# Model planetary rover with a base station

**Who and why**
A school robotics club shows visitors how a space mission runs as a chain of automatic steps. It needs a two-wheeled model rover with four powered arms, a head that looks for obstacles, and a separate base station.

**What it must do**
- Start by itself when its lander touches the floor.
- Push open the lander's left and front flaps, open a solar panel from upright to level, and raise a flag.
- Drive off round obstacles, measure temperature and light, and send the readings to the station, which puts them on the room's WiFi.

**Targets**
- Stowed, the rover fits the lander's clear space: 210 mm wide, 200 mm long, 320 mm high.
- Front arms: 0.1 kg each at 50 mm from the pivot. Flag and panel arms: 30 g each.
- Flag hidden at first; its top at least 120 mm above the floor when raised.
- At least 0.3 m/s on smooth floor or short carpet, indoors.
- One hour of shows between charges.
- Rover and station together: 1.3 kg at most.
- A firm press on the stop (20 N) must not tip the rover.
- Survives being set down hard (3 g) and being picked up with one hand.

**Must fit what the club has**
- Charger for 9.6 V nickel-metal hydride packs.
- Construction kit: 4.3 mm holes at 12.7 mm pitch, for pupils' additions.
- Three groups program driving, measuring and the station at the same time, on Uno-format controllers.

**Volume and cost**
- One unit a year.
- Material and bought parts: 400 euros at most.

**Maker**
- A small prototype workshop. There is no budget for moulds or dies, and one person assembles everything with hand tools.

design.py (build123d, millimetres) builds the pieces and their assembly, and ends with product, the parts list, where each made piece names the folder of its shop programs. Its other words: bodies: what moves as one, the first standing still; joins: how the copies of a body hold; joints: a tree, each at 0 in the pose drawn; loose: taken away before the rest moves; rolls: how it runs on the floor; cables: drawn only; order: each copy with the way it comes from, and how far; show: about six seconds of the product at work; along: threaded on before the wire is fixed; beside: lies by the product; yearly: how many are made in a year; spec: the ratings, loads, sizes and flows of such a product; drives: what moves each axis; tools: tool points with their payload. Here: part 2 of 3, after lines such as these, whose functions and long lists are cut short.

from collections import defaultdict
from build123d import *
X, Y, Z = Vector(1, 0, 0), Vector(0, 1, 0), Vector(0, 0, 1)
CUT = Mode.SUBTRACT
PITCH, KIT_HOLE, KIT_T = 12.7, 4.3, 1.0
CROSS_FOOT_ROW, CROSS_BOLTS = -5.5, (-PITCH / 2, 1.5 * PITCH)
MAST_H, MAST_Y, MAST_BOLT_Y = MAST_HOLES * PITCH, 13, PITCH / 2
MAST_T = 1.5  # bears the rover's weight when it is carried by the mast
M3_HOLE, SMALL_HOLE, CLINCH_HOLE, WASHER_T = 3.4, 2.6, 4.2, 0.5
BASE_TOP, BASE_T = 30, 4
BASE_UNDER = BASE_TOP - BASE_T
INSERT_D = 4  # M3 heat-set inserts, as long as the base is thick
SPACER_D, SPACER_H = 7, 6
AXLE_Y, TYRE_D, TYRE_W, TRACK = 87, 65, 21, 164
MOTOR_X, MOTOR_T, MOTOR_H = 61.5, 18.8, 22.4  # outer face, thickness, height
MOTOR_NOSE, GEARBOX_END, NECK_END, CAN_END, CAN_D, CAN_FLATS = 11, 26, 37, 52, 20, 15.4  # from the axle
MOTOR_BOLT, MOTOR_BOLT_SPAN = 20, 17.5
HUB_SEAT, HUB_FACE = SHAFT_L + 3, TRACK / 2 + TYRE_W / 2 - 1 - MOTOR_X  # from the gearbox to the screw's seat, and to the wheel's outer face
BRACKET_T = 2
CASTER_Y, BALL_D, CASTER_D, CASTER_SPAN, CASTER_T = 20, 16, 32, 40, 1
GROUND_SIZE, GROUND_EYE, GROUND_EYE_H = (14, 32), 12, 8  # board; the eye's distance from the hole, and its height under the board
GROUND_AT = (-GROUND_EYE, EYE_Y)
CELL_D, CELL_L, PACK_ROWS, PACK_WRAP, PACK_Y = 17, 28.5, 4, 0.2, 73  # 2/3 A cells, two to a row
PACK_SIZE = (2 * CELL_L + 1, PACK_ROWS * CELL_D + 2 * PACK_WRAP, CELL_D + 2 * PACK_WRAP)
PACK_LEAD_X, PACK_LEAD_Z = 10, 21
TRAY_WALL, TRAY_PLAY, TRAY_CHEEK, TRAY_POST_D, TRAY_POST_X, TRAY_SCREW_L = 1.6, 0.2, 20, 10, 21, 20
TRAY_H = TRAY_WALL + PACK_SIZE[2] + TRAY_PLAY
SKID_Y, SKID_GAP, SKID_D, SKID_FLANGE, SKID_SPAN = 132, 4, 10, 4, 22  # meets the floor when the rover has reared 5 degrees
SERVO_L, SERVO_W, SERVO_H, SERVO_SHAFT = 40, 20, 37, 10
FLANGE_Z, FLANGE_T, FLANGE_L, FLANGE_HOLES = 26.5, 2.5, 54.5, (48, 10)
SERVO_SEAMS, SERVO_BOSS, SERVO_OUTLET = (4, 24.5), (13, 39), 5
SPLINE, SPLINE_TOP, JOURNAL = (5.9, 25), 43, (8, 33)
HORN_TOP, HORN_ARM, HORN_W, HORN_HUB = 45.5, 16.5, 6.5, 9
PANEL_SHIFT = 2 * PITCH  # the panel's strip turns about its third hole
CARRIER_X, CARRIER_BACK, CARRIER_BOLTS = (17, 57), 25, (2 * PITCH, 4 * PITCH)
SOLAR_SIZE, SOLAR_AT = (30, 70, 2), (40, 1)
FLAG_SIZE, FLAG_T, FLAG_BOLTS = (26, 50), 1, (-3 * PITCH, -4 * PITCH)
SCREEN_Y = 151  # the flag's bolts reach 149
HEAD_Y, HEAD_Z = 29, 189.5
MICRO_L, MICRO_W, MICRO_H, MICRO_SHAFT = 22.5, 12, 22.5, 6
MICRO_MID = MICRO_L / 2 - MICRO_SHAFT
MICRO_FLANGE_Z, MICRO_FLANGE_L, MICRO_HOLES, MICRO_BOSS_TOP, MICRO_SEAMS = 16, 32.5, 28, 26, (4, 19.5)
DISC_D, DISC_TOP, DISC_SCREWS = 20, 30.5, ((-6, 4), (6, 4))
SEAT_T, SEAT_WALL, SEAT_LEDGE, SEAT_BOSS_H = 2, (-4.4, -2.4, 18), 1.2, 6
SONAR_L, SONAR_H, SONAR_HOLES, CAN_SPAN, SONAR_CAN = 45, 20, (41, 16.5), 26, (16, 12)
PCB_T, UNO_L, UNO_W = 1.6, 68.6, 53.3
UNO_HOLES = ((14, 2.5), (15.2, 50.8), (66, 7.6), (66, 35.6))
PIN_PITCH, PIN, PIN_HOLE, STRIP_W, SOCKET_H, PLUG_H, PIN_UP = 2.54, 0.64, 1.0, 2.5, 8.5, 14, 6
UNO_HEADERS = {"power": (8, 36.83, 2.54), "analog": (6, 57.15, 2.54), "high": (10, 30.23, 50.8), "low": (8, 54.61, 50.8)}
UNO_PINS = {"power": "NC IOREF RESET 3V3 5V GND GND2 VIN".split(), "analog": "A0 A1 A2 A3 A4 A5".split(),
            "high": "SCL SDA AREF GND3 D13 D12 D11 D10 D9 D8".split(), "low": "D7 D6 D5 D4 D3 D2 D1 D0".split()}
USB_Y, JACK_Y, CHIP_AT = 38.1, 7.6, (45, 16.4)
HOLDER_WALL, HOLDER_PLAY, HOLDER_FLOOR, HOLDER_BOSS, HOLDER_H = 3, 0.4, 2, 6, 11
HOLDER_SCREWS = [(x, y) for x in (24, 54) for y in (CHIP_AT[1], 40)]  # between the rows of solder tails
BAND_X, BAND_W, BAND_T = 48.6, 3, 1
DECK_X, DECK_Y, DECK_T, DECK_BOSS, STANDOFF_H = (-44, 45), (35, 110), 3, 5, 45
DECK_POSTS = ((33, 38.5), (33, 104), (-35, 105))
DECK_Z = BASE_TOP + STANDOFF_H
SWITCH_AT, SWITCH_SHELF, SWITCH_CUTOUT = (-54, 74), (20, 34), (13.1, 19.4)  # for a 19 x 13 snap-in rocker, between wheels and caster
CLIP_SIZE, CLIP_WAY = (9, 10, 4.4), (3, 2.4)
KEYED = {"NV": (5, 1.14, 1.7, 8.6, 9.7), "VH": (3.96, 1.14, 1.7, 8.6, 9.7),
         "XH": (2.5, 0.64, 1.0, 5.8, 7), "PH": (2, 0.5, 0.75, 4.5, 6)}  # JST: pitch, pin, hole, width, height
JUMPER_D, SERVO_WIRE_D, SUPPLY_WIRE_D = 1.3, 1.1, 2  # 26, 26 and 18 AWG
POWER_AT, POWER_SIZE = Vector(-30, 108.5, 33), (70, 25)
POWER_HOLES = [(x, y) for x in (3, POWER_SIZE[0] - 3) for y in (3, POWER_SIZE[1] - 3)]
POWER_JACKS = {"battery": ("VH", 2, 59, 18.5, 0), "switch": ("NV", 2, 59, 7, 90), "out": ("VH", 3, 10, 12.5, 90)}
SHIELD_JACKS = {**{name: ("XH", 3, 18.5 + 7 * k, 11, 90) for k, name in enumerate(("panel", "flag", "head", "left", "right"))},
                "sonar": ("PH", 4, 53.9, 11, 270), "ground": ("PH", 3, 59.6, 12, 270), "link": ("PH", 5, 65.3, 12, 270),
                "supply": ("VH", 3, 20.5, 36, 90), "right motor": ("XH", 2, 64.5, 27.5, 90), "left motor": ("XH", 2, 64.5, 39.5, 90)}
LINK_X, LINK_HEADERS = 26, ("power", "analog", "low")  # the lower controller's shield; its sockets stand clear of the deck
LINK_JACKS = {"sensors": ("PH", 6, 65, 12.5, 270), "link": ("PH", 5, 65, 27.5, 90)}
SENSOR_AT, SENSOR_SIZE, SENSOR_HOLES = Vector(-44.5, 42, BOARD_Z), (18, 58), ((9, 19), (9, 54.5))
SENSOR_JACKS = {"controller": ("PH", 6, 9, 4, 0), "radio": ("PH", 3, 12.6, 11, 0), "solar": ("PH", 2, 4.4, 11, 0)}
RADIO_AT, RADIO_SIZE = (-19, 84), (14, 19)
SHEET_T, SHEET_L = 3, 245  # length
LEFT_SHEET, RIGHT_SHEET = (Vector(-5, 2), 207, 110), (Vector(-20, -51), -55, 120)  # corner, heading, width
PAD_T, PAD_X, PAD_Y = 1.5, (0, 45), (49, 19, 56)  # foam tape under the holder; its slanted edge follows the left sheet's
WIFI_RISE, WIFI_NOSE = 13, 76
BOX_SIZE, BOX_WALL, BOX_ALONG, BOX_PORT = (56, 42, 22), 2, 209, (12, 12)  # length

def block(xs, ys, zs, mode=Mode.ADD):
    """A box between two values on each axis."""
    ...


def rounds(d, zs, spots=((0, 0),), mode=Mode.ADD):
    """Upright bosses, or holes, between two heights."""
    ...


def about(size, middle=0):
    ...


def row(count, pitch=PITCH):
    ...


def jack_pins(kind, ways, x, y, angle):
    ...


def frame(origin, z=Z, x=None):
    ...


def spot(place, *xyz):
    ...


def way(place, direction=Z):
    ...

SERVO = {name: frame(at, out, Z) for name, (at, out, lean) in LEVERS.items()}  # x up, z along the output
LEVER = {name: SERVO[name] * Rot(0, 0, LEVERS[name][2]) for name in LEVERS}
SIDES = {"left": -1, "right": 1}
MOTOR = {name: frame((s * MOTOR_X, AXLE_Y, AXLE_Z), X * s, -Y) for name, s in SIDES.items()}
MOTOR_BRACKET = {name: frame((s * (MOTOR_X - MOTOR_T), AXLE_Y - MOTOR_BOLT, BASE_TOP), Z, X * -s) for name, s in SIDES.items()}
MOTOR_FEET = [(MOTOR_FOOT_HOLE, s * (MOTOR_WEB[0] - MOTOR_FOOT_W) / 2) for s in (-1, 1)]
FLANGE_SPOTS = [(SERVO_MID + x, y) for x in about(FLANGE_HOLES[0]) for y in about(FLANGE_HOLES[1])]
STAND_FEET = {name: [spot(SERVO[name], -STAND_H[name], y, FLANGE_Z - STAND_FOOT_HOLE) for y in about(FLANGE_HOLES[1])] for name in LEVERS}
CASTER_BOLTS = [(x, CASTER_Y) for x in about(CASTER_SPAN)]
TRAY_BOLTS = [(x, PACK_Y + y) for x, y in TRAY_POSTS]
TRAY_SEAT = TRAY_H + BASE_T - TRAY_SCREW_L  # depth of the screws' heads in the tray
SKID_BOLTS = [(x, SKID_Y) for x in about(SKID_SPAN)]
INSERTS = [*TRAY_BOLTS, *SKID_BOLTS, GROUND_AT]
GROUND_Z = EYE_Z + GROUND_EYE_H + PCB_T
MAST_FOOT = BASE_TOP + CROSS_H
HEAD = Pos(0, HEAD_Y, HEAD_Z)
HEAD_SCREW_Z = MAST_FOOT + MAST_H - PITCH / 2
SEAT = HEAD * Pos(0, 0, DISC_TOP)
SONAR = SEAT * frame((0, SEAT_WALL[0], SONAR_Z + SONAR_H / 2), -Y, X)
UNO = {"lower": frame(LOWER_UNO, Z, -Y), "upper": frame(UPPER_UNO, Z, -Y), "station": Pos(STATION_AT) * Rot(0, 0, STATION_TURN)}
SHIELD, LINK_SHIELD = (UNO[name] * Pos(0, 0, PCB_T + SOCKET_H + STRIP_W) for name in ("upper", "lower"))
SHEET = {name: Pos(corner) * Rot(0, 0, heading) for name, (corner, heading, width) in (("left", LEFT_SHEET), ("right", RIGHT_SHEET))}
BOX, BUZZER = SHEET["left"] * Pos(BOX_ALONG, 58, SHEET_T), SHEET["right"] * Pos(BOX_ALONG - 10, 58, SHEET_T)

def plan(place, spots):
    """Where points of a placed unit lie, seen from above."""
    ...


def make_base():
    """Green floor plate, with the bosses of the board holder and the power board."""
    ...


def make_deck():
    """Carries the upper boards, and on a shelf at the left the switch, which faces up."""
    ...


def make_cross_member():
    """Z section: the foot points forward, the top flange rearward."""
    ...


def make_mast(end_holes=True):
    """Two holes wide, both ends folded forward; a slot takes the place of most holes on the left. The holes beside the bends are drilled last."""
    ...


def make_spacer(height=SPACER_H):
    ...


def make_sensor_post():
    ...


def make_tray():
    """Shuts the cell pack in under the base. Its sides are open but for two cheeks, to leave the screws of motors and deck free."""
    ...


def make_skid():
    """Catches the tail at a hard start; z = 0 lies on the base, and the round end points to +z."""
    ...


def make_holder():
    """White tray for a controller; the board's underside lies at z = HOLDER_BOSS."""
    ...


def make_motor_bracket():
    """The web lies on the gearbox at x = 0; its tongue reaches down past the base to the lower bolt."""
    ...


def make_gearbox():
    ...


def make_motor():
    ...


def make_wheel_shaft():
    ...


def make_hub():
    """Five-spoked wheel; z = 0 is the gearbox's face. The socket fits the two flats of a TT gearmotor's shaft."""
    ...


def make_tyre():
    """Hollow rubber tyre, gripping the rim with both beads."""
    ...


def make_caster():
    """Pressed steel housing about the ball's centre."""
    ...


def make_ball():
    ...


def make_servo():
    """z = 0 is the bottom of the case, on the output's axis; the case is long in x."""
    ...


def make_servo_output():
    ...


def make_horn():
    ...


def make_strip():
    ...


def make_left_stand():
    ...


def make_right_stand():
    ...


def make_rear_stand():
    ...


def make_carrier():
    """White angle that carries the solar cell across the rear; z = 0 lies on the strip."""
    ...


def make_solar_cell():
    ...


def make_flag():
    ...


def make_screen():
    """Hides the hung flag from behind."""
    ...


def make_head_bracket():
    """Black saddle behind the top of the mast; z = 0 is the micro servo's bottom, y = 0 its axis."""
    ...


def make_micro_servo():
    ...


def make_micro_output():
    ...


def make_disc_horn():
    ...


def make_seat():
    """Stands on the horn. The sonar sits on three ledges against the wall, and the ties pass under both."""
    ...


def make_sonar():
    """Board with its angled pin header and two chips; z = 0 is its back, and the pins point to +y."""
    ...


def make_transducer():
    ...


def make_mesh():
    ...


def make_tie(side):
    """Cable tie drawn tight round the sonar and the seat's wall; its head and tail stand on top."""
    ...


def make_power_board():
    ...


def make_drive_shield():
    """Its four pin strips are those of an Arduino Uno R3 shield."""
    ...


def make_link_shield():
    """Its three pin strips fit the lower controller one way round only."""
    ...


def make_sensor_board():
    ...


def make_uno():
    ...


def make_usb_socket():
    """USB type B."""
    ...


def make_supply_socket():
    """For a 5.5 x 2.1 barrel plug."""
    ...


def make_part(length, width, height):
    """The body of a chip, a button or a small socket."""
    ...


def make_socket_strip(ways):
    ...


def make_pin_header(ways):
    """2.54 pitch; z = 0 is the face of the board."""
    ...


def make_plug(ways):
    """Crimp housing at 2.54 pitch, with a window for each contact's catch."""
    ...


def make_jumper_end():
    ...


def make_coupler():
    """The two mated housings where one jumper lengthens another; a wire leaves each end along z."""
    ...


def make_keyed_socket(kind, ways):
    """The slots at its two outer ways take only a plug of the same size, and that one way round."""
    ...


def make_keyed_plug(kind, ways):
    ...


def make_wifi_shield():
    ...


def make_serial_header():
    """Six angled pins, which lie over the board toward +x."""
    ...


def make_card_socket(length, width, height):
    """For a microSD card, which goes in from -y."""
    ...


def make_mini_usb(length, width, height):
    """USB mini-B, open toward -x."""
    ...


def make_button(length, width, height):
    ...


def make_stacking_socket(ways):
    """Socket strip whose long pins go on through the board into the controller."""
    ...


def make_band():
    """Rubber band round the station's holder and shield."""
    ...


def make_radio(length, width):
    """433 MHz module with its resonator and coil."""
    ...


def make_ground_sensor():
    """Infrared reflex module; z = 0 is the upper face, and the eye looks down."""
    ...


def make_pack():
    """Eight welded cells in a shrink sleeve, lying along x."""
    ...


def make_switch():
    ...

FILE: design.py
def make_usb_plug():
    """USB type B, at the end of the mains adapter's lead; it lies as it sits in the controller's socket."""
    with BuildPart() as plug:
        block((-6.3, 1.8), about(8.5), (1.7, 9.3))
        block((-6.3, 1.8), about(5.6), (3.9, 7.1), CUT)
        block((-24, -6.3), about(11), (0.5, 10.5))
        block((-32, -24), about(5), about(5, 5.5))
    return plug.part


def make_standoff():
    with BuildPart() as standoff:
        with BuildSketch():
            RegularPolygon(5.5 / 2, 6, major_radius=False)
        extrude(amount=STANDOFF_H)
        for zs in ((0, 8), (STANDOFF_H - 8, STANDOFF_H)):
            rounds(3, zs, mode=CUT)
    return standoff.part


def make_clip():
    """Self-adhesive clip that takes the pull off soldered leads, which run along y."""
    (width, length, height), (way_w, way_h) = CLIP_SIZE, CLIP_WAY
    with BuildPart() as clip:
        block(about(width), about(length), (0, 1))
        block(about(way_w + 2), about(length / 2), (1, height))
        block(about(way_w), about(length), about(way_h, height / 2), CUT)
        block(about(0.6), about(length), (height / 2, height), CUT)
    return clip.part


def make_buzzer():
    with BuildPart() as buzzer:
        rounds(9, (0, 5.5))
        rounds(1.5, (4, 5.5), mode=CUT)
    return buzzer.part


def make_mast_tape():
    """Clear tape that binds a lead to the back of the mast."""
    with BuildPart() as tape:
        with BuildSketch():
            inside = Polygon((-PITCH, 0), (PITCH, 0), (PITCH, MAST_T), (-15, 18), (-24, 18), (-24, 11), align=None)
            offset(amount=0.2)
            add(inside, mode=CUT)
        extrude(amount=12)
    return tape.part


def make_front_tape():
    """Clear tape that keeps two leads flat on the cross-member, behind the sweep of the left lever."""
    with BuildPart() as tape:
        with BuildSketch():
            with BuildLine():
                Polyline((-13, 0), (-6, 0), (-5, -1.4), (5, -1.4), (6, 0), (13, 0), (13, -0.1), (6.1, -0.1), (5.1, -1.5), (-5.1, -1.5), (-6.1, -0.1), (-13, -0.1), close=True)
            make_face()
        extrude(amount=6, both=True)
    return tape.part


def make_lead_tape(width, tail):
    """Tape folded over a bundle of leads, which runs along y."""
    with BuildPart() as tape:
        with BuildSketch(Plane.XZ):
            Circle(1.3)
            Rectangle(tail, 0.4, align=(Align.MIN, Align.CENTER))
            Circle(1.1, mode=CUT)
        extrude(amount=width / 2, both=True)
    return tape.part


# ---------------------------------------------------------------- base station

def make_right_sheet():
    with BuildPart() as sheet:
        block((0, SHEET_L), (0, RIGHT_SHEET[2]), (0, SHEET_T))
    return sheet.part


def make_left_sheet():
    with BuildPart() as sheet:
        with BuildSketch():
            Rectangle(SHEET_L, LEFT_SHEET[2], align=Align.MIN)
            with Locations(SHEET["left"].inverse() * SHEET["right"]):  # let in round the other sheet, not lapped under it
                Rectangle(SHEET_L, RIGHT_SHEET[2], align=Align.MIN, mode=CUT)
        extrude(amount=SHEET_T)
    return sheet.part


def make_pad():
    """Holds the holder on one side of the rubber band only; the band slips on and off through the gap under the other end."""
    (near, far), (near_y, far_y, back) = PAD_X, PAD_Y
    with BuildPart() as pad:
        with BuildSketch():
            Polygon((near, near_y), (far, far_y), (far, back), (near, back), align=None)
        extrude(amount=PAD_T)
    return pad.part


def make_box():
    """Green hood, open below, with a port for the leads."""
    length, width, height = BOX_SIZE
    with BuildPart() as box:
        with BuildSketch():
            RectangleRounded(length, width, 3)
        extrude(amount=height)
        block(about(length - 2 * BOX_WALL), about(width - 2 * BOX_WALL), (0, height - BOX_WALL), CUT)
        block((-length / 2, 0), about(BOX_PORT[0], -8), (0, BOX_PORT[1]), CUT)
    return box.part


# ---------------------------------------------------------------- standard fasteners

def make_pan_screw(d, length, head_d, head_h):
    with BuildPart() as screw:
        rounds(head_d, (0, head_h))
        fillet(screw.edges().group_by(Axis.Z)[-1], head_h / 2)
        rounds(d, (-length, 0))
        for a, b in ((d, d / 4), (d / 4, d)):
            block(about(a), about(b), (head_h / 2, head_h), CUT)
    return screw.part


def make_countersunk_screw(length):
    with BuildPart() as screw:
        with BuildSketch(Plane.XZ):
            Polygon((0, -length), (1.5, -length), (1.5, -1.86), (3.36, 0), (0, 0), align=None)
        revolve(axis=Axis.Z)
        with BuildSketch():
            RegularPolygon(1, 6, major_radius=False)
        extrude(amount=-1.2, mode=CUT)
    return screw.part


def make_nut(d, flats, height, collar=0):
    """`collar` is the height of a lock nut's nylon ring."""
    with BuildPart() as nut:
        with BuildSketch():
            RegularPolygon(flats / 2, 6, major_radius=False)
        extrude(amount=height)
        if collar:
            rounds(flats - 0.5, (height, height + collar))
        rounds(d, (0, height + collar), mode=CUT)
    return nut.part


def make_clinch_nut():
    with BuildPart() as nut:
        rounds(6.3, (0, 1.5))
        rounds(CLINCH_HOLE, (-0.9, 0))
        rounds(3, (-0.9, 1.5), mode=CUT)
    return nut.part


def make_insert():
    with BuildPart() as insert:
        rounds(INSERT_D, (-BASE_T, 0))
        rounds(3, (-BASE_T, 0), mode=CUT)
    return insert.part


def make_washer(bore, outside):
    with BuildPart() as washer:
        rounds(outside, (0, WASHER_T))
        rounds(bore, (0, WASHER_T), mode=CUT)
    return washer.part


# ---------------------------------------------------------------- copies, bodies, joins and the order of assembly

PLACES, BODIES, JOINS, ORDER = defaultdict(list), defaultdict(list), [], []


def copy(piece, place, body="frame"):
    """Places one more copy of a piece, and gives its name."""
    PLACES[piece].append(place)
    BODIES[body].append(f"{piece}-{len(PLACES[piece])}")
    return BODIES[body][-1]


def put(names, source=None, travel=40, **more):
    return {"put": [names] if isinstance(names, str) else names, **({"from": source, "travel": travel} if source else {}), **more}


def screws(piece, places, body="frame", washer=None):
    """Steps for screws whose heads bear at `places`, on washers if these are named."""
    steps = [put([copy(washer, place, body) for place in places], way(places[0]), 8)] if washer else []
    return [*steps, put([copy(piece, place * Pos(0, 0, WASHER_T * bool(washer)), body) for place in places], way(places[0]), float(piece.rpartition("x")[2]) + 8)]


def bolts(piece, places, grip, body="frame", washers=(), nut="Lock nut"):
    """Steps for screws through `grip` of work and for their nuts. `washers` names where these go: under the "head", the "nut" or both."""
    thread, length = piece.split()[-1].split("x")
    steps = screws(piece, places, body, ("Wave washer " if nut == "Nut" else "Washer ") + thread if "head" in washers else None)
    seats, clear = [place * Pos(0, 0, -grip) * Rot(180, 0, 90) for place in places], float(length) - grip + 1
    for name in ["Washer"] * ("nut" in washers) + [nut]:
        steps.append(put([copy(f"{name} {thread}", seat, body) for seat in seats], way(seats[0]), clear))
        seats = [seat * Pos(0, 0, WASHER_T) for seat in seats]
    return steps


def clinch(bracket, spots):
    """Presses captive nuts into a bracket's foot, so that the unit comes off the base with a screwdriver from below."""
    nuts = [copy("Clinch nut M3", Pos(x, y, BASE_TOP + BRACKET_T)) for x, y in spots]
    JOINS.extend([nut, bracket, "press"] for nut in nuts)
    return put(nuts, Z, 4)


def from_below(spots):
    return screws("Screw M3x8", upward(spots, BASE_UNDER), washer="Wave washer M3")


def clip(place, carrier, body="frame"):
    JOINS.append([copy("Cable clip", place, body), carrier, "glue"])
    return put(JOINS[-1][0], way(place), 6)


def group(name, steps, source, travel=60):
    ORDER.extend([{"group": name, "steps": steps}, put("@" + name, source, travel)])


def upward(spots, z):
    """Screws that go in from below."""
    return [frame((x, y, z), -Z, X) for x, y in spots]


def on(place, spots, z):
    return [place * Pos(x, y, z) for x, y in spots]


def controller(place):
    parts = [copy("Controller", place), copy("Controller USB socket", place * Pos(0, USB_Y, PCB_T)), copy("Controller supply socket", place * Pos(0, JACK_Y, PCB_T)),
             copy("Controller chip", place * Pos(*CHIP_AT, PCB_T)), *(copy(f"Controller socket {n}", place * Pos(x, y, PCB_T)) for n, x, y in UNO_HEADERS.values())]
    return parts, [put(parts, Z), *screws("Tapping screw 2.2x6.5", on(place, UNO_HOLES, PCB_T))]


def connectors(board, place, jacks):
    """Solders the sockets into a board. Gives their names, those of their plugs, and the points where the wires leave these."""
    sockets, plugs, ends = [], [], {}
    for name, (kind, ways, x, y, angle) in jacks.items():
        at = place * Pos(x, y, PCB_T) * Rot(0, 0, angle)
        sockets.append(copy(f"{kind} socket {ways}", at))
        plugs.append(copy(f"{kind} plug {ways}", at))
        JOINS.extend([[sockets[-1], board, "solder"], [plugs[-1], sockets[-1], "press"]])
        ends[name] = [spot(place, p.X, p.Y, PCB_T + KEYED[kind][4] + 3) for p in jack_pins(kind, ways, x, y, angle)]
    return sockets, plugs, ends


def shield(piece, place, jacks, headers, parts):
    """Builds a shield and pushes it onto the controller whose `parts` are named. Gives its plugs and the points where the wires leave these."""
    board, below, strips = copy(piece, place), dict(zip(UNO_HEADERS, parts[-4:])), []
    sockets, plugs, ends = connectors(board, place, jacks)
    for name in headers:
        ways, x, y = UNO_HEADERS[name]
        strips.append(copy(f"Pin header {ways}", place * Pos(x, y, 0) * Rot(180, 0, 0)))
        JOINS.extend([[strips[-1], board, "solder"], [strips[-1], below[name], "press"]])
    group(piece.lower(), [put(board), put(sockets, Z), put(strips, -Z)], Z)
    return plugs, ends


def jumpers(place, strips, names):
    """Pushes jumper ends into named pins of a controller. Gives the steps for this and the points where the wires leave them."""
    copies, ends = [], {}
    for strip, (header, labels) in zip(strips, UNO_PINS.items()):
        for label, p in zip(labels, jack_pins("pin", *UNO_HEADERS[header], 0)):
            if label in names:
                copies.append(copy("Jumper end", place * Pos(p.X, p.Y, PCB_T + SOCKET_H)))
                JOINS.append([copies[-1], strip, "press"])
                ends[label] = spot(place, p.X, p.Y, PCB_T + SOCKET_H + PLUG_H)
    return [put(name, Z, 8) for name in copies], ends


# Base, cross-member and mast
inserts = [copy("Insert M3", place) for place in on(Pos(), INSERTS, BASE_TOP)]
ORDER += [put(copy("Base", Pos(0, 0, BASE_UNDER))), put(inserts, Z, 6)]
JOINS += [[insert, "Base-1", "press"] for insert in inserts]
group("mast", [put(copy("Cross member", Pos(0, 0, BASE_TOP))), put(copy("Mast", Pos(0, 0, MAST_FOOT)), Z),
               *bolts("Screw M3x10", upward([(x, MAST_BOLT_Y) for x in row(2)], MAST_FOOT - KIT_T), KIT_T + MAST_T, washers=("head", "nut"))], Z)
ORDER += bolts("Screw M3x12", upward([(x, CROSS_FOOT_ROW) for x in CROSS_BOLTS], BASE_UNDER), BASE_T + KIT_T, washers=("head", "nut"))

# Under the base
SPACER_Z, BALL_AT = BASE_UNDER - SPACER_H, Pos(0, CASTER_Y, BALL_D / 2)
GROUND = Pos(*GROUND_AT, GROUND_Z) * Rot(0, 0, 90)
ORDER += [put([copy("Spacer", Pos(x, y, SPACER_Z)) for x, y in CASTER_BOLTS], -Z),
          put([copy("Caster", BALL_AT), copy("Caster ball", BALL_AT, "caster ball")], -Z),
          *bolts("Screw M3x16", upward(CASTER_BOLTS, SPACER_Z - CASTER_T), CASTER_T + SPACER_H + BASE_T),
          put(copy("Sensor post", GROUND), -Z), put(copy("Ground sensor", GROUND), -Z), *screws("Screw M3x16", upward([GROUND_AT], GROUND_Z - PCB_T)),
          put(copy("Tail skid", frame((0, SKID_Y, BASE_UNDER), -Z, X)), -Z), *screws("Screw M3x8", upward(SKID_BOLTS, BASE_UNDER - SKID_FLANGE), washer="Wave washer M3")]

# Gearmotors
MOTOR_CLIP = {name: Pos(spot(place, MOTOR_BOLT, 0, -MOTOR_T / 2) + Z * (MOTOR_H / 2)) for name, place in MOTOR.items()}
for name, place in MOTOR.items():
    bracket, feet = copy("Motor bracket", MOTOR_BRACKET[name]), plan(MOTOR_BRACKET[name], MOTOR_FEET)
    motor = [copy("Gear motor", place), copy("Gear motor can", place), copy("Gear motor shaft", place, f"{name} wheel")]
    group(f"{name} drive", [put(bracket), clinch(bracket, feet), put(motor, way(place)), clip(MOTOR_CLIP[name], motor[0]),
                            *bolts("Screw M3x25", [place * Pos(MOTOR_BOLT, y, -MOTOR_T - BRACKET_T) * Rot(180, 0, 0) for y in about(MOTOR_BOLT_SPAN)], MOTOR_T + BRACKET_T)], way(place))
    ORDER += from_below(feet)

# Power board and lower controller
sockets, POWER_PLUGS, POWER_ENDS = connectors(copy("Power board", Pos(POWER_AT)), Pos(POWER_AT), POWER_JACKS)
group("power board", [put("Power board-1"), put(sockets, Z)], Z)
ORDER += [*screws("Tapping screw 2.2x6.5", on(Pos(POWER_AT), POWER_HOLES, PCB_T)), put(POWER_PLUGS, Z),
          put(copy("Board holder", UNO["lower"] * Pos(0, 0, -HOLDER_BOSS)), Z), *screws("Tapping screw 2.2x6.5", on(UNO["lower"], HOLDER_SCREWS, HOLDER_FLOOR - HOLDER_BOSS))]
parts, steps = controller(UNO["lower"])
ORDER += steps
LINK_PLUGS, LINK_ENDS = shield("Link shield", LINK_SHIELD, LINK_JACKS, LINK_HEADERS, parts)
ORDER.append(put(LINK_PLUGS, Z))

# Lever servos on their stands
for name, place in SERVO.items():
    stand, feet = copy({"left": "Left stand", "right": "Right stand"}.get(name, "Rear stand"), place), [(p.X, p.Y) for p in STAND_FEET[name]]
    group(f"{name} servo", [put(stand), clinch(stand, feet), put([copy("Servo", place), copy("Servo output", LEVER[name], f"{name} lever")], way(place, Y)),
                            *bolts("Screw M3x10", on(place, FLANGE_SPOTS, FLANGE_Z + FLANGE_T), FLANGE_T + BRACKET_T, washers=("head",))], Z, 100)
    ORDER += from_below(feet)

# Deck with its legs, the switch, the upper controller, the drive shield, the sensor board and the radio: it lifts off as one
SWITCH, RADIO = Pos(*SWITCH_AT, DECK_Z + DECK_T) * Rot(0, 0, 90), Pos(*RADIO_AT, DECK_Z + DECK_T)
deck = [put(copy("Deck", Pos(0, 0, DECK_Z))), put([copy("Standoff", place) for place in on(Pos(), DECK_POSTS, BASE_TOP)], -Z),
        *screws("Screw M3x8", on(Pos(), DECK_POSTS, DECK_Z + DECK_T), washer="Wave washer M3"), put(copy("Switch", SWITCH), Z), put(copy("Transmitter", RADIO), Z)]
parts, steps = controller(UNO["upper"])
group("deck", deck + steps, Z, 100)
ORDER += from_below(DECK_POSTS)
SHIELD_PLUGS, SHIELD_ENDS = shield("Drive shield", SHIELD, SHIELD_JACKS, UNO_HEADERS, parts)
sockets, SENSOR_PLUGS, SENSOR_ENDS = connectors(copy("Sensor board", Pos(SENSOR_AT)), Pos(SENSOR_AT), SENSOR_JACKS)
group("sensor board", [put("Sensor board-1"), put(sockets, Z)], Z)
ORDER += [*screws("Tapping screw 2.2x6.5", on(Pos(SENSOR_AT), SENSOR_HOLES, PCB_T)), put(SHIELD_PLUGS + SENSOR_PLUGS, Z)]
JOINS += [["Switch-1", "Deck-1", "snap"], ["Transmitter-1", "Deck-1", "glue"]]

# Levers: each strip is bolted to its horn, pushed on the spline and held by the centre screw
STRIP_FACE = HORN_TOP + KIT_T
SOLAR = LEVER["panel"] * frame((SOLAR_AT[0], CARRIER_BACK - KIT_T, SOLAR_AT[1]), -Y, X)
SOLAR_CLIP = LEVER["panel"] * frame((SOLAR_AT[0], PITCH, HORN_TOP - KIT_T), -Z, X)
for k, (name, place) in enumerate(LEVER.items(), 1):
    body, out, strip = f"{name} lever", way(place), {"flag": "Black strip", "panel": "Silver strip"}.get(name, "Yellow strip")
    steps = [put(copy("Horn", place, body)), put(copy(strip, place * Pos(PANEL_SHIFT * (name == "panel"), 0, HORN_TOP), body), out),
             *bolts("Screw M2.5x8" if name == "flag" else "Screw M2.5x16", [place * Pos(x, 0, SPLINE_TOP) * Rot(180, 0, 0) for x in about(2 * PITCH)],
                    STRIP_FACE - SPLINE_TOP, body, ("nut",))]
    if name in SIDES:  # spare bolts in the lower holes
        steps += bolts("Screw M3x4", on(place, [(x, 0) for x in FLAG_BOLTS[:2 if name == "left" else 1]], STRIP_FACE), KIT_T, body, ("head",), "Nut")
    if name == "flag":
        steps += [put(copy("Flag", place * Pos(0, 0, STRIP_FACE), body), out),
                  *bolts("Screw M3x8", [place * Pos(x, 0, HORN_TOP) * Rot(180, 0, 0) for x in FLAG_BOLTS], KIT_T + FLAG_T, body, ("head", "nut"))]
    if name == "panel":
        steps += [put(copy("Panel carrier", place * Pos(0, 0, HORN_TOP), body), -out),
                  *bolts("Screw M3x8", on(place, [(x, 0) for x in CARRIER_BOLTS], STRIP_FACE), 2 * KIT_T, body, ("head",)),
                  put(copy("Solar cell", SOLAR, body), way(SOLAR), 8), clip(SOLAR_CLIP, "Panel carrier-1", body)]
    group(body, steps, out, 120 if name == "panel" else 20)
    ORDER += screws("Screw M3x10", [place * Pos(0, 0, STRIP_FACE)], body, "Wave washer M3")
JOINS.append(["Solar cell-1", "Panel carrier-1", "glue"])

# Screen behind the hung flag
ORDER.append(put(copy("Flag screen", frame((0, SCREEN_Y + FLAG_T, 0), -Y, X)), Y, 20))
JOINS.append(["Flag screen-1", "Base-1", "glue"])

# Head
sonar = [copy("Sonar", SONAR, "head"), *(copy(piece, SONAR * Pos(x, 0, PCB_T + z), "head") for piece, z in (("Transducer", 0), ("Transducer mesh", SONAR_CAN[1] - 1.5)) for x in about(CAN_SPAN))]
SONAR_PLUG = SONAR * frame((0, SONAR_H / 2 + 1, -STRIP_W / 2), Y, X)
ORDER += [put(copy("Head bracket", HEAD), Y), *screws("Tapping screw 2.9x9.5", [frame((x, MAST_Y, HEAD_SCREW_Z), -Y) for x in row(2)], washer="Washer M3"),
          put([copy("Micro servo", HEAD), copy("Micro servo output", HEAD, "head")], Z),
          *screws("Tapping screw 2.2x9.5", on(HEAD, [(x, 0) for x in about(MICRO_HOLES, MICRO_MID)], MICRO_FLANGE_Z + FLANGE_T))]
group("seat", [put(copy("Disc horn", HEAD, "head")), put(copy("Sonar seat", SEAT, "head"), Z),
               *screws("Tapping screw 2.2x6.5", upward(plan(HEAD, DISC_SCREWS), HEAD_Z + DISC_TOP - 2), "head")], Z)
ORDER += [*screws("Tapping screw 2.2x9.5", [SEAT * Pos(0, 0, SEAT_T)], "head"),
          put(sonar, Z), put([copy("Left tie", SEAT, "head"), copy("Right tie", SEAT, "head")], in_place="tied"), put(copy("Plug 4", SONAR_PLUG, "head"), Z)]
JOINS += [[tie, held, "tie"] for tie in ("Left tie-1", "Right tie-1") for held in ("Sonar-1", "Sonar seat-1")] + [[BODIES["head"][-1], "Sonar-1", "press"]]

# Tape, wheels and cell pack
LEAD_TAPE = frame((26, 65, 126), Vector(-1, 0, 5), Vector(5, -3, 1))
LOOP_TAPE = frame((-55, 102, 154), Vector(0, 1, 0), Vector(16, 0, -8))
SPARE_PLUG = frame((-87.5, 22, 117.5), Vector(3, 0, 4.4), Y)  # on a spare ground lead, which hangs free above and ahead of the left wheel
ORDER += [put([copy("Mast tape", Pos(0, MAST_Y, 81)), copy("Lead tape", LEAD_TAPE), copy("Loop tape", LOOP_TAPE)], in_place="wound"),
          put(copy("Front tape", Pos(-38, 0, 46)), -Y, 2), put(copy("Jumper end", SPARE_PLUG), -X)]
JOINS += [["Mast tape-1", "Mast-1", "glue"], ["Front tape-1", "Cross member-1", "glue"]]
for name, place in MOTOR.items():
    body = f"{name} wheel"
    hub, tyre = copy("Wheel hub", place, body), copy("Tyre", place * Pos(0, 0, TRACK / 2 - MOTOR_X), body)
    group(body, [put(hub), put(tyre, way(place))], way(place))
    ORDER += screws("Tapping screw 2.2x9.5", [place * Pos(0, 0, HUB_SEAT)], body)
    JOINS.append([tyre, hub, "press"])
TRAY = Pos(0, PACK_Y, BASE_UNDER - TRAY_H)
group("cell pack", [put(copy("Cell tray", TRAY)), put(copy("Cell pack", TRAY * Pos(0, 0, TRAY_WALL)), Z)], -Z)
ORDER += screws(f"Countersunk screw M3x{TRAY_SCREW_L}", upward(TRAY_BOLTS, TRAY.position.Z + TRAY_SEAT))

# Base station
ROVER_COPIES = len(BODIES["frame"])
WIFI, HOLDER = UNO["station"] * Pos(0, 0, WIFI_RISE), UNO["station"] * Pos(0, 0, -HOLDER_BOSS)
WIFI_PARTS = {"WiFi processor": ((14, 14, 1.4), (33, 27)), "WiFi card socket": ((14.5, 14, 1.9), (58, 13)), "WiFi USB socket": ((9, 7.7, 4), (4.5, 24)),
              "WiFi button": ((6, 6, 3), (6, 48)), "WiFi serial header": (None, (19, 33)), "WiFi level shifter": ((5, 8, 1.5), (17, 17)),
              "WiFi radio module": ((8, 8, 1.4), (67, 26)), "WiFi programming socket": ((7.6, 5, 5), (58, 40)),
              "WiFi regulator": ((4, 5, 1.5), (44, 14)), "WiFi crystal": ((7, 3, 1.2), (26, 43)), "WiFi aerial": ((3, 2, 1), (73.5, 28))}
WIFI_LAMPS = [(3.5, 36 + y) for y in row(4, 2.4)]
WIFI_CHIPS = [*((8.5, 36 + y) for y in row(4, 2.4)), *((53.5, 25 + y) for y in row(3, 2.2)), *((22 + x, 10) for x in row(3, 4)), (12, 43), (12, 45), (65, 32.5)]
COUPLERS = [frame(middle, along) for middle, along in (((24, -73, 51), (2, -9, 1)), ((46, -76, 53), (16, 15, -1)), ((-108, -95, 25), (-9, -8, -4)))]
steps = [put(copy("Left sheet", SHEET["left"]), -Y, 300), put(copy("Right sheet", SHEET["right"]), way(SHEET["right"], X), 300),
         put(copy("Foam pad", HOLDER * Pos(0, 0, -PAD_T)), Z), put(copy("Board holder", HOLDER), Z)]
parts, more = controller(UNO["station"])
wifi = [copy("WiFi shield", WIFI), *(copy(piece, WIFI * Pos(*at, PCB_T)) for piece, (size, at) in WIFI_PARTS.items()),
        *(copy("WiFi lamp", place) for place in on(WIFI, WIFI_LAMPS, PCB_T)), *(copy("WiFi resistor", place) for place in on(WIFI, WIFI_CHIPS, PCB_T)),
        *(copy(f"WiFi socket {n}", WIFI * Pos(x, y, PCB_T)) for n, x, y in UNO_HEADERS.values())]
steps += [*more, put(wifi, Z), put(copy("Rubber band", HOLDER * Pos(BAND_X, 0, 0)), in_place="wound")]
more, STATION_ENDS = jumpers(WIFI, wifi[-4:], "3V3 5V GND A1 GND3 D2 D3".split())
RECEIVER, USB_PLUG = BOX * Pos(-6, -6, 0), UNO["station"] * Pos(0, USB_Y, PCB_T)
steps += [*more, put([copy("Receiver", RECEIVER), copy("Buzzer", BUZZER)], Z), put(copy("Station box", BOX), Z),
          put([copy("Jumper coupler", place) for place in COUPLERS], Z), put(copy("USB plug", USB_PLUG), way(USB_PLUG, -X), 12)]
ORDER += steps
JOINS += [["Left sheet-1", "Right sheet-1", "glue"], ["Foam pad-1", "Left sheet-1", "glue"], ["Board holder-2", "Foam pad-1", "glue"],
          *([strip, socket, "press"] for strip, socket in zip(wifi[-4:], parts[-4:])), ["Rubber band-1", "Board holder-2", "tie"],
          ["Receiver-1", "Left sheet-1", "glue"], ["Station box-1", "Left sheet-1", "rests"],
          ["Buzzer-1", "Right sheet-1", "glue"], ["USB plug-1", parts[1], "press"]]
BODIES["station"], BODIES["frame"] = BODIES["frame"][ROVER_COPIES:], BODIES["frame"][:ROVER_COPIES]


# ---------------------------------------------------------------- wiring

# Rails
#   Pack, 9.6 V: eight welded NiMH cells of 1.6 Ah (15 A), with a thermal cut-out of their own; 0.19 ohm with leads, fuse and switch.
#     Its lead goes straight to the power board's 7 A fuse, and the rocker switch, which is also the stop, comes behind that. The lead is unplugged to charge it.
#     With every drive stalled it gives 4.5 A at 8.7 V, and 5.3 A at 7.4 V when spent.
#   Motor rail, 5.3 V, 8 A: from the power board's step-down regulator through the supply lead to the drive shield. It takes 6.4 A at most:
#     4 A with all five servos stalled, and 1.2 A for each blocked wheel. It shuts off when the pack falls to 7.45 V, and when it gets too hot.
#   VIN, 7.1 to 10.9 V, 0.3 A: from behind the switch through a 0.5 A resettable fuse and a diode to the upper controller, and through the link to the lower one.
#     The diode keeps an adapter or a USB lead in either controller from feeding the drives or the cells.
#   Logic, 5 V, 0.1 A each: the upper controller's own regulator for the sonar and the ground sensor, the lower one's for the sensor board and the transmitter.
#   Station, 5 V, 0.3 A: a mains adapter at the controller's USB socket, through the controller's own 0.5 A resettable fuse.
# Loads and inputs
#   Left and right wheel: an H-bridge with dead time each on the drive shield (D4 to D7), through a 0.5 A resettable fuse that opens on a blocked wheel, by the two motor leads.
#   Panel, flag, head, left and right servo: drive shield (D12 down to D8), each through a 1.1 A resettable fuse and by its own lead; each holds its driver and potentiometer.
#   Sonar: drive shield, by four jumpers straight through, in the HC-SR04's order: 5 V, trigger (A0), echo (A1), ground.  Ground sensor: drive shield (A2), by three jumpers.
#   Link between the controllers: A4 and A5 of the upper one to D3 and D2 of the lower one, through its link shield.
#   Temperature, light and solar cell: sensor board, to A0, A1 and A2 of the lower controller.  Transmitter: its A3, through the sensor board.
#   Every lead ends in a keyed JST plug at our boards, the servos' too; plugs of one size carry their supply on the same pins, and only the link's has five ways.
#     The switch's lead alone has an NV plug, so it and the pack's VH plug fit only their own sockets.
#   Station: receiver on D2, buzzer on D3, and 3.3 V to A1 as a check on the supply; the WiFi shield keeps D4, D7 and D9 to D13.
CABLES = []
COLOURS = {"red": "#d9413f", "black": "#1c1a1b", "brown": "#6a3a26", "orange": "#e8843a", "yellow": "#efcf7a", "green": "#2f9a6c", "blue": "#3a78cf",
           "white": "#eeeeee", "grey": "#8e8c8e", "lilac": "#c3aed0", "violet": "#6c5a9c", "salmon": "#eb9c82", "pink": "#d8a4b4"}


def wire(colour, points, leave=Z, enter=-Z, d=JUMPER_D, body="frame", moving=(None, 0)):
    """One wire through points; `moving` names another body and how many of the first points ride on it."""
    points = [Vector(p) for p in points]
    ways = [leave, *((b - a).normalized() + (c - b).normalized() for a, b, c in zip(points, points[1:], points[2:])), enter]
    CABLES.append({"d": d, "finish": COLOURS[colour] + " plastic",
                   "through": [[moving[0] if k < moving[1] else body, p, w.normalized()] for k, (p, w) in enumerate(zip(points, ways))]})

def lead(colours, starts, route, ends, across=X, d=JUMPER_D, **more):
    """Wires side by side along one route."""
    for colour, start, end, shift in zip(colours.split(), starts, ends, row(len(starts), d)):
        wire(colour, [start, *(Vector(p) + across * shift for p in route), end], d=d, **more)


def pads(place, ways, pitch, x, y, z):
    return [spot(place, x + s, y, z) for s in row(ways, pitch)]


# Supply
PACK_LEADS = pads(Pos(0, PACK_Y, 0), 2, 2.5, PACK_LEAD_X, PACK_SIZE[1] / 2 - 1, PACK_LEAD_Z)
SWITCH_TABS = pads(SWITCH, 2, 7, 0, -2.2, -15)
lead("red black", PACK_LEADS, [(11, 115, 21), (22, 121, 20), (39, 127, 20), (47, 129, 29), (46, 128, 50), (38, 127, 60)], POWER_ENDS["battery"], Vector(0.7, -0.7), SUPPLY_WIRE_D, leave=Y)
lead("red red", SWITCH_TABS, [(-42, 80, 64), (-30, 93, 65), (-10, 101, 66), (10, 107, 66), (23, 113, 63)], POWER_ENDS["switch"], Vector(-0.5, 0.9), SUPPLY_WIRE_D, leave=X)
lead("red black orange", POWER_ENDS["out"], [(-17, 117, 60), (-15, 114, 78), (-14, 111, 104), (-2, 100, 124), (16, 90, 126)], SHIELD_ENDS["supply"], Vector(0.7, 0.7), SUPPLY_WIRE_D)

# Servos and gearmotors
SERVO_ROUTES = {"left": [(-52, 30, 72), (-38, 22, 72), (-28, 21, 92), (-24, 42, 124), (-8, 62, 126)],
                "right": [(21, 23.5, 53), (13, 24, 60), (12, 27, 90), (12, 42, 124), (5, 56, 126)],
                "flag": [(57, 95, 60), (56, 86, 68), (57, 85, 100), (42, 85, 122), (9, 82, 122)],
                "panel": [(-21, 127, 62.5), (-16, 126, 69), (-16, 122, 88), (-18, 114, 108), (-8, 96, 120)]}
for name, route in SERVO_ROUTES.items():
    outlet = sorted((spot(SERVO[name], -SERVO_SHAFT - 2, y, SERVO_OUTLET) for y in row(3, SERVO_WIRE_D)), key=lambda p: p.X + p.Y)
    lead("brown red orange", outlet, route, SHIELD_ENDS[name], X if name in ("left", "flag") else Y, SERVO_WIRE_D, leave=-Z)
lead("brown red orange", [spot(HEAD, -MICRO_SHAFT, y, 1.2) for y in row(3, SERVO_WIRE_D)], [(-14, 33, 188), (-20, 44, 174), (-22, 62, 142), (-14, 72, 128), (-3, 75, 120)],
     SHIELD_ENDS["head"], Vector(0.6, 0.8), SERVO_WIRE_D, leave=-X)
MOTOR_TABS = {name: pads(Pos(spot(place, CAN_END - 2, 0, -MOTOR_T / 2)), 2, 4, 0, 0, CAN_D / 2 - 0.2) for name, place in MOTOR.items()}
MOTOR_RELIEF = {name: [spot(place, 0, y, CLIP_SIZE[2] / 2 + z) for y, z in ((-22, 1.5), (-6, 0), (0, 0), (6, 0), (13, 9))] for name, place in MOTOR_CLIP.items()}
lead("red black", MOTOR_TABS["left"], [*MOTOR_RELIEF["left"][:4], (-57, 80, 49), (-64, 72, 54), (-60, 54, 66), (-54, 48, 102), (-44, 44, 128), (-6, 35, 136), (24, 38, 126)], SHIELD_ENDS["left motor"], d=SERVO_WIRE_D)
lead("blue grey", MOTOR_TABS["right"], [*MOTOR_RELIEF["right"], (52, 78, 98), (44, 86, 124), *(spot(LEAD_TAPE, 0, y, 0) for y in (16, 10, -10, -16)), (17, 45, 117)], SHIELD_ENDS["right motor"], d=SERVO_WIRE_D)

# Sonar and ground sensor
lead("brown yellow green orange", pads(SONAR_PLUG, 4, PIN_PITCH, 0, 0, PLUG_H), [(-1, 29, 274), (-9, 46, 276), (-15, 54, 244), (-19, 57, 207), (-19, 60, 165), (-5, 55, 132)],
     SHIELD_ENDS["sonar"][::-1], moving=("head", 1))
GROUND_PADS = pads(GROUND, 3, PIN_PITCH, 0, GROUND_SIZE[1] / 2 - 2.5, 0)[::-1]
GROUND_ROUTES = {"green": [(-8, 46, 130), (-30, 28, 116), (-36, 10, 84), (-41, -0.7, 60), (-41.5, -0.7, 53), (-42, -0.7, 39), (-42, -1.2, 34.5), (-42.5, -4.5, 32.2), (-43, -12.5, 31.8), (-43, -16, 28), (-41, -11, 23), (-31, 1, 23)],
                 "yellow": [(-6, 44, 126), (-17, 29, 100), (-18, 26, 78), (-31, 11, 78), (-37, -0.7, 60), (-36.5, -0.7, 53), (-34.5, -0.7, 40), (-31, -1.2, 35), (-27, -5, 32.6), (-22, -12.5, 32), (-21, -16, 28), (-22, -11, 23), (-25, -2, 22)],
                 "pink": [(12, 44, 132), (36, 14, 112), (56, 6, 68), (62, -6, 48), (48, -10, 41), (34, -12, 33.5), (27, -15.5, 28.5), (16, -12, 22.5), (-8, -11, 21), (-21, -6, 21)]}
for (colour, route), start, end in zip(GROUND_ROUTES.items(), SHIELD_ENDS["ground"][::-1], GROUND_PADS):
    wire(colour, [start, *route, end])

# Link between the controllers: ground, VIN and two signals on ways 2 to 5; way 1 of the lower plug holds the spare ground lead
LINK_ROUTES = {"orange": [(-5, 51, 150), (-18, 50, 164), (-27, 45, 156), (-23, 33, 123), (-20, 28, 96), (-19, 28, 82), (-11, 30, 75)],
               "yellow": [(-8, 50, 154), (-22, 48, 167), (-31, 43, 155), (-21, 31, 124), (-16, 27, 96), (-15, 27, 83), (-8, 30, 77)],
               "lilac": [(5, 42, 156), (17, 40, 172), (40, 42, 166), (53, 42, 144), (52, 45, 114), (50, 47, 78), (38, 47, 69), (18, 39, 71), (2, 32, 74)],
               "white": [(10, 39, 122), (40, 41, 118), (57, 46, 101), (62, 47, 80), (50, 50, 66), (23, 46, 69), (4, 34, 72)]}
for (colour, route), start, end in zip(LINK_ROUTES.items(), SHIELD_ENDS["link"][1:], LINK_ENDS["link"][1:]):
    wire(colour, [start, *route, end])
wire("black", [LINK_ENDS["link"][0], (-14, 31, 74), (-22, 29, 81), (-22, 29, 95), (-25, 30, 108), (-33, 35, 128), (-46, 33, 133), (-58, 28, 134), (-70, 22, 137), spot(SPARE_PLUG, 0, 0, PLUG_H)],
     enter=-way(SPARE_PLUG))

# Sensor board: to the lower controller, the transmitter and the solar cell
lead("green salmon blue white black red", SENSOR_ENDS["controller"][::-1], [(-35, 40, 103), (-34, 32, 98), (-32, 31, 84), (-24, 32, 74)], LINK_ENDS["sensors"][::-1], -X)
lead("black salmon violet", SENSOR_ENDS["radio"], [(-39, 76, 126), (-42, 100, 156), (-24, 96, 170), (-15, 84, 140), (-19, 77, 100)],
     pads(RADIO, 3, PIN_PITCH, 0, 2 - RADIO_SIZE[1] / 2, PCB_T))
lead("salmon brown", [spot(SOLAR, x, SOLAR_SIZE[1] / 2, 1) for x in about(4)],
     [*(spot(SOLAR_CLIP, 0, y, CLIP_SIZE[2] / 2) for y in (-4, 4)), (-58, 124, 124), (-52, 121, 136), (-40, 112, 166), (-45, 104, 170), *(spot(LOOP_TAPE, 0, y, 0) for y in (9, -9)),
      (-69, 100, 126), (-71, 96, 104), (-54, 92, 102), (-41, 76, 108), (-40, 60, 108)],
     SENSOR_ENDS["solar"], Vector(0, 0.3, 1), SERVO_WIRE_D, leave=-X, moving=("panel lever", 5))

# Base station
RECEIVER_PADS = [spot(RECEIVER, -13, y, PCB_T) for y in row(3, PIN_PITCH)]
BUZZER_TABS = [spot(BUZZER, -4.3, y, 2) for y in about(2.5)]
LEFT_PORT = [spot(BOX, -BOX_SIZE[0] / 2 - 3, y - 8, 7) for y in row(4, 2.5)]
SPLICE, ALONG_SHEET = (-50, -215, 1), way(BUZZER, X)
COUPLED, COUPLED_WAY = [[spot(place, 0, 0, z) for z in about(2 * PLUG_H)] for place in COUPLERS], [way(place) for place in COUPLERS]
STATION_WIRES = [
    ("blue", [STATION_ENDS["5V"], (25, -118, 59), COUPLED[0][1]], Z, -COUPLED_WAY[0]),
    ("blue", [COUPLED[0][0], (12, -42, 50), (-8, -36, 52), (-37, -44, 45), (-70, -64, 36), COUPLED[2][0]], -COUPLED_WAY[0], COUPLED_WAY[2]),
    ("blue", [COUPLED[2][1], LEFT_PORT[2], RECEIVER_PADS[2]], COUPLED_WAY[2], -Z),
    ("white", [STATION_ENDS["D2"], (-24, -82, 55), (-40, -69, 49), (-77, -71, 32), (-108, -92, 15), LEFT_PORT[1], RECEIVER_PADS[1]], Z, -Z),
    ("white", [STATION_ENDS["GND"], (24, -130, 55), (33, -155, 36), (18, -182, 15), (-12, -210, 2), SPLICE], Z, -X),
    ("green", [SPLICE, (-88, -203, 5), (-99, -160, 5), (-95, -136, 11), (-98, -109, 20), (-107, -100, 28), (-119, -112, 19), LEFT_PORT[0], RECEIVER_PADS[0]], -X, -Z),
    ("red", [STATION_ENDS["3V3"], (4, -144, 56), (-2, -164, 46), (9, -170, 36), (20, -158, 39), (23, -132, 55), STATION_ENDS["A1"]], Z, -Z),
    ("blue", [STATION_ENDS["D3"], (-24, -112, 60), (-14, -135, 63), (7, -146, 61), (28, -134, 58), (30, -104, 55), COUPLED[1][0]], Z, COUPLED_WAY[1]),
    ("blue", [COUPLED[1][1], (82, -60, 52), (107, -76, 42), (116, -110, 26), (124, -150, 16), BUZZER_TABS[1]], COUPLED_WAY[1], ALONG_SHEET),
    ("lilac", [STATION_ENDS["GND3"], (-24, -118, 58), (14, -117, 66), (40, -102, 60), (51, -86, 55), (62, -92, 40), (104, -134, 10), BUZZER_TABS[0]], Z, ALONG_SHEET),
]
for colour, points, leave, enter in STATION_WIRES:
    wire(colour, points, leave, enter, body="station")


def copies(piece, shape):
    return [place * shape for place in PLACES[piece]]


if __name__ == "__main__":
    assembly = Compound(children=[
        *copies("Base", make_base()),  # Base
        *copies("Deck", make_deck()),  # Deck
        *copies("Cross member", make_cross_member()),  # Cross member
        *copies("Mast", make_mast()),  # Mast
        *copies("Spacer", make_spacer()),  # Spacer
        *copies("Sensor post", make_sensor_post()),  # Sensor post
        *copies("Cell tray", make_tray()),  # Cell tray
        *copies("Tail skid", make_skid()),  # Tail skid
        *copies("Board holder", make_holder()),  # Board holder
        *copies("Motor bracket", make_motor_bracket()),  # Motor bracket
        *copies("Gear motor", make_gearbox()),  # Gear motor
        *copies("Gear motor can", make_motor()),  # Gear motor can
        *copies("Gear motor shaft", make_wheel_shaft()),  # Gear motor shaft
        *copies("Wheel hub", make_hub()),  # Wheel hub
        *copies("Tyre", make_tyre()),  # Tyre
        *copies("Caster", make_caster()),  # Caster
        *copies("Caster ball", make_ball()),  # Caster ball
        *copies("Servo", make_servo()),  # Servo
        *copies("Servo output", make_servo_output()),  # Servo output
        *copies("Horn", make_horn()),  # Horn
        *copies("Yellow strip", make_strip()),  # Yellow strip
        *copies("Black strip", make_strip()),  # Black strip
        *copies("Silver strip", make_strip()),  # Silver strip
        *copies("Left stand", make_left_stand()),  # Left stand
        *copies("Right stand", make_right_stand()),  # Right stand
        *copies("Rear stand", make_rear_stand()),  # Rear stand
        *copies("Panel carrier", make_carrier()),  # Panel carrier
        *copies("Solar cell", make_solar_cell()),  # Solar cell
        *copies("Flag", make_flag()),  # Flag
        *copies("Flag screen", make_screen()),  # Flag screen
        *copies("Head bracket", make_head_bracket()),  # Head bracket
        *copies("Micro servo", make_micro_servo()),  # Micro servo
        *copies("Micro servo output", make_micro_output()),  # Micro servo output
        *copies("Disc horn", make_disc_horn()),  # Disc horn
        *copies("Sonar seat", make_seat()),  # Sonar seat
        *copies("Sonar", make_sonar()),  # Sonar
        *copies("Transducer", make_transducer()),  # Transducer
        *copies("Transducer mesh", make_mesh()),  # Transducer mesh
        *copies("Power board", make_power_board()),  # Power board
        *copies("Drive shield", make_drive_shield()),  # Drive shield
        *copies("Link shield", make_link_shield()),  # Link shield
        *copies("Sensor board", make_sensor_board()),  # Sensor board
        *copies("Controller", make_uno()),  # Controller
        *copies("Controller USB socket", make_usb_socket()),  # Controller USB socket
        *copies("Controller supply socket", make_supply_socket()),  # Controller supply socket
        *copies("Jumper end", make_jumper_end()),  # Jumper end
        *copies("Jumper coupler", make_coupler()),  # Jumper coupler
        *copies("Ground sensor", make_ground_sensor()),  # Ground sensor
        *copies("Cell pack", make_pack()),  # Cell pack
        *copies("Switch", make_switch()),  # Switch
        *copies("Standoff", make_standoff()),  # Standoff
        *copies("Cable clip", make_clip()),  # Cable clip
        *copies("Front tape", make_front_tape()),  # Front tape
        *copies("Mast tape", make_mast_tape()),  # Mast tape
        *copies("Lead tape", make_lead_tape(30, 18)),  # Lead tape
        *copies("Loop tape", make_lead_tape(18, 6)),  # Loop tape
        *copies("Foam pad", make_pad()),  # Foam pad
        *copies("Left sheet", make_left_sheet()),  # Left sheet
        *copies("Right sheet", make_right_sheet()),  # Right sheet
        *copies("Station box", make_box()),  # Station box
        *copies("USB plug", make_usb_plug()),  # USB plug
        *copies("Buzzer", make_buzzer()),  # Buzzer
        *copies("Rubber band", make_band()),  # Rubber band
        *copies("WiFi shield", make_wifi_shield()),  # WiFi shield
        *copies("Left tie", make_tie(-1)),  # Left tie
        *copies("Right tie", make_tie(1)),  # Right tie
        *copies("Controller chip", make_part(35.5, 9.5, 7)),  # Controller chip
        *copies("Transmitter", make_radio(*RADIO_SIZE)),  # Transmitter
        *copies("Receiver", make_radio(30, 14)),  # Receiver
        *copies("WiFi processor", make_part(*WIFI_PARTS["WiFi processor"][0])),  # WiFi processor
        *copies("WiFi card socket", make_card_socket(*WIFI_PARTS["WiFi card socket"][0])),  # WiFi card socket
        *copies("WiFi USB socket", make_mini_usb(*WIFI_PARTS["WiFi USB socket"][0])),  # WiFi USB socket
        *copies("WiFi button", make_button(*WIFI_PARTS["WiFi button"][0])),  # WiFi button
        *copies("WiFi serial header", make_serial_header()),  # WiFi serial header
        *copies("WiFi level shifter", make_part(*WIFI_PARTS["WiFi level shifter"][0])),  # WiFi level shifter
        *copies("WiFi radio module", make_part(*WIFI_PARTS["WiFi radio module"][0])),  # WiFi radio module
        *copies("WiFi programming socket", make_part(*WIFI_PARTS["WiFi programming socket"][0])),  # WiFi programming socket
        *copies("WiFi regulator", make_part(*WIFI_PARTS["WiFi regulator"][0])),  # WiFi regulator
        *copies("WiFi crystal", make_part(*WIFI_PARTS["WiFi crystal"][0])),  # WiFi crystal
        *copies("WiFi aerial", make_part(*WIFI_PARTS["WiFi aerial"][0])),  # WiFi aerial
        *copies("WiFi lamp", make_part(3, 1.4, 0.9)),  # WiFi lamp
        *copies("WiFi resistor", make_part(2.6, 1.2, 0.6)),  # WiFi resistor
        *copies("Controller socket 6", make_socket_strip(6)),  # Controller socket 6
        *copies("Controller socket 8", make_socket_strip(8)),  # Controller socket 8
        *copies("Controller socket 10", make_socket_strip(10)),  # Controller socket 10
        *copies("WiFi socket 6", make_stacking_socket(6)),  # WiFi socket 6
        *copies("WiFi socket 8", make_stacking_socket(8)),  # WiFi socket 8
        *copies("WiFi socket 10", make_stacking_socket(10)),  # WiFi socket 10
        *copies("Pin header 6", make_pin_header(6)),  # Pin header 6
        *copies("Pin header 8", make_pin_header(8)),  # Pin header 8
        *copies("Pin header 10", make_pin_header(10)),  # Pin header 10
        *copies("Plug 4", make_plug(4)),  # Plug 4
        *copies("NV socket 2", make_keyed_socket("NV", 2)),  # NV socket 2
        *copies("NV plug 2", make_keyed_plug("NV", 2)),  # NV plug 2
        *copies("VH socket 2", make_keyed_socket("VH", 2)),  # VH socket 2
        *copies("VH plug 2", make_keyed_plug("VH", 2)),  # VH plug 2
        *copies("VH socket 3", make_keyed_socket("VH", 3)),  # VH socket 3
        *copies("VH plug 3", make_keyed_plug("VH", 3)),  # VH plug 3
        *copies("XH socket 2", make_keyed_socket("XH", 2)),  # XH socket 2
        *copies("XH plug 2", make_keyed_plug("XH", 2)),  # XH plug 2
        *copies("XH socket 3", make_keyed_socket("XH", 3)),  # XH socket 3
        *copies("XH plug 3", make_keyed_plug("XH", 3)),  # XH plug 3
        *copies("PH socket 2", make_keyed_socket("PH", 2)),  # PH socket 2
        *copies("PH plug 2", make_keyed_plug("PH", 2)),  # PH plug 2
        *copies("PH socket 3", make_keyed_socket("PH", 3)),  # PH socket 3
        *copies("PH plug 3", make_keyed_plug("PH", 3)),  # PH plug 3
        *copies("PH socket 4", make_keyed_socket("PH", 4)),  # PH socket 4
        *copies("PH plug 4", make_keyed_plug("PH", 4)),  # PH plug 4
        *copies("PH socket 5", make_keyed_socket("PH", 5)),  # PH socket 5
        *copies("PH plug 5", make_keyed_plug("PH", 5)),  # PH plug 5
        *copies("PH socket 6", make_keyed_socket("PH", 6)),  # PH socket 6
        *copies("PH plug 6", make_keyed_plug("PH", 6)),  # PH plug 6
        *copies("Screw M3x4", make_pan_screw(3, 4, 5.6, 2.4)),  # Screw M3x4
        *copies("Screw M3x8", make_pan_screw(3, 8, 5.6, 2.4)),  # Screw M3x8
        *copies("Screw M3x10", make_pan_screw(3, 10, 5.6, 2.4)),  # Screw M3x10
        *copies("Screw M3x12", make_pan_screw(3, 12, 5.6, 2.4)),  # Screw M3x12
        *copies("Screw M3x16", make_pan_screw(3, 16, 5.6, 2.4)),  # Screw M3x16
        *copies("Screw M3x25", make_pan_screw(3, 25, 5.6, 2.4)),  # Screw M3x25
        *copies("Screw M2.5x8", make_pan_screw(2.5, 8, 5, 2.1)),  # Screw M2.5x8
        *copies("Screw M2.5x16", make_pan_screw(2.5, 16, 5, 2.1)),  # Screw M2.5x16
        *copies("Countersunk screw M3x20", make_countersunk_screw(TRAY_SCREW_L)),  # Countersunk screw M3x20
        *copies("Tapping screw 2.2x6.5", make_pan_screw(2.2, 6.5, 4.2, 1.8)),  # Tapping screw 2.2x6.5
        *copies("Tapping screw 2.2x9.5", make_pan_screw(2.2, 9.5, 4.2, 1.8)),  # Tapping screw 2.2x9.5
        *copies("Tapping screw 2.9x9.5", make_pan_screw(2.9, 9.5, 5.5, 2.4)),  # Tapping screw 2.9x9.5
        *copies("Nut M3", make_nut(3, 5.5, 2.4)),  # Nut M3
        *copies("Lock nut M3", make_nut(3, 5.5, 2.4, 1.6)),  # Lock nut M3
        *copies("Lock nut M2.5", make_nut(2.5, 5, 2, 0.75)),  # Lock nut M2.5
        *copies("Clinch nut M3", make_clinch_nut()),  # Clinch nut M3
        *copies("Insert M3", make_insert()),  # Insert M3
        *copies("Washer M3", make_washer(3.2, 7)),  # Washer M3
        *copies("Washer M2.5", make_washer(2.7, 6)),  # Washer M2.5
        *copies("Wave washer M3", make_washer(3.2, 7)),  # Wave washer M3
    ])


def made(folder, material, finish):
    return {"folder": folder, "material": material, "finish": finish}


def bought(name, finish, material, grams, **more):
    return {"bought": name, "finish": finish, "material": material, "grams": grams, **more}


def tapped(d, pitch, *spans):
    return [{"male": False, "d": d, "pitch": pitch, "from": [0, 0, mouth], "to": [0, 0, floor]} for mouth, floor in spans]


GREEN, WHITE, BLACK, ALUMINIUM = "#08b277 plastic", "white plastic", "black plastic", "aluminium 5052-H32"
GEARMOTOR, STANDARD_SERVO, MICRO_SERVO = "TT gear motor 48:1, 3 to 6 V, 1.25 A stall at 5 V", "standard hobby servo 5 V, 0.54 N m, 0.8 A stall", "micro hobby servo 5 V, 0.18 N m, 0.6 A stall"
CONTROLLER, WIFI_UNIT, SONAR_UNIT, CASTER_UNIT = "Arduino Uno R3 controller, 7 to 12 V, or 5 V by USB", "Arduino WiFi shield, 5 V", "HC-SR04 ultrasonic sensor, 5 V 15 mA", "ball caster CY-15A"
WIFI_FINISHES = {"WiFi USB socket": "brass", "WiFi aerial": "#6aa86a plastic", **dict.fromkeys(("WiFi card socket", "WiFi button", "WiFi radio module", "WiFi crystal"), "nickel")}
WIFI_GRAMS = {"WiFi regulator": 0.06, "WiFi crystal": 0.06, "WiFi aerial": 0.02}
LEVER_RANGES = {"left": [-90, 90], "right": [-90, 90], "flag": [-180, 0], "panel": [0, 90]}  # the panel goes from upright to level

product = {
    "name": "Robo-Domino model planetary rover",
    "yearly": 1,
    "pieces": {
        "Base": made("base", "PETG", GREEN), "Deck": made("deck", "PLA", GREEN), "Spacer": made("spacer", "PLA", WHITE),
        "Sensor post": made("sensor_post", "PLA", BLACK), "Cell tray": made("tray", "PETG", GREEN), "Tail skid": made("skid", "PETG", GREEN),
        "Board holder": made("holder", "PLA", WHITE), "Wheel hub": made("hub", "PETG", "#d9a514 plastic"),
        "Head bracket": made("head_bracket", "PLA", BLACK), "Sonar seat": made("seat", "PLA", WHITE), "Station box": made("box", "PLA", GREEN),
        "Cross member": made("cross_member", ALUMINIUM, "aluminium"), "Mast": made("mast", ALUMINIUM, "aluminium"),
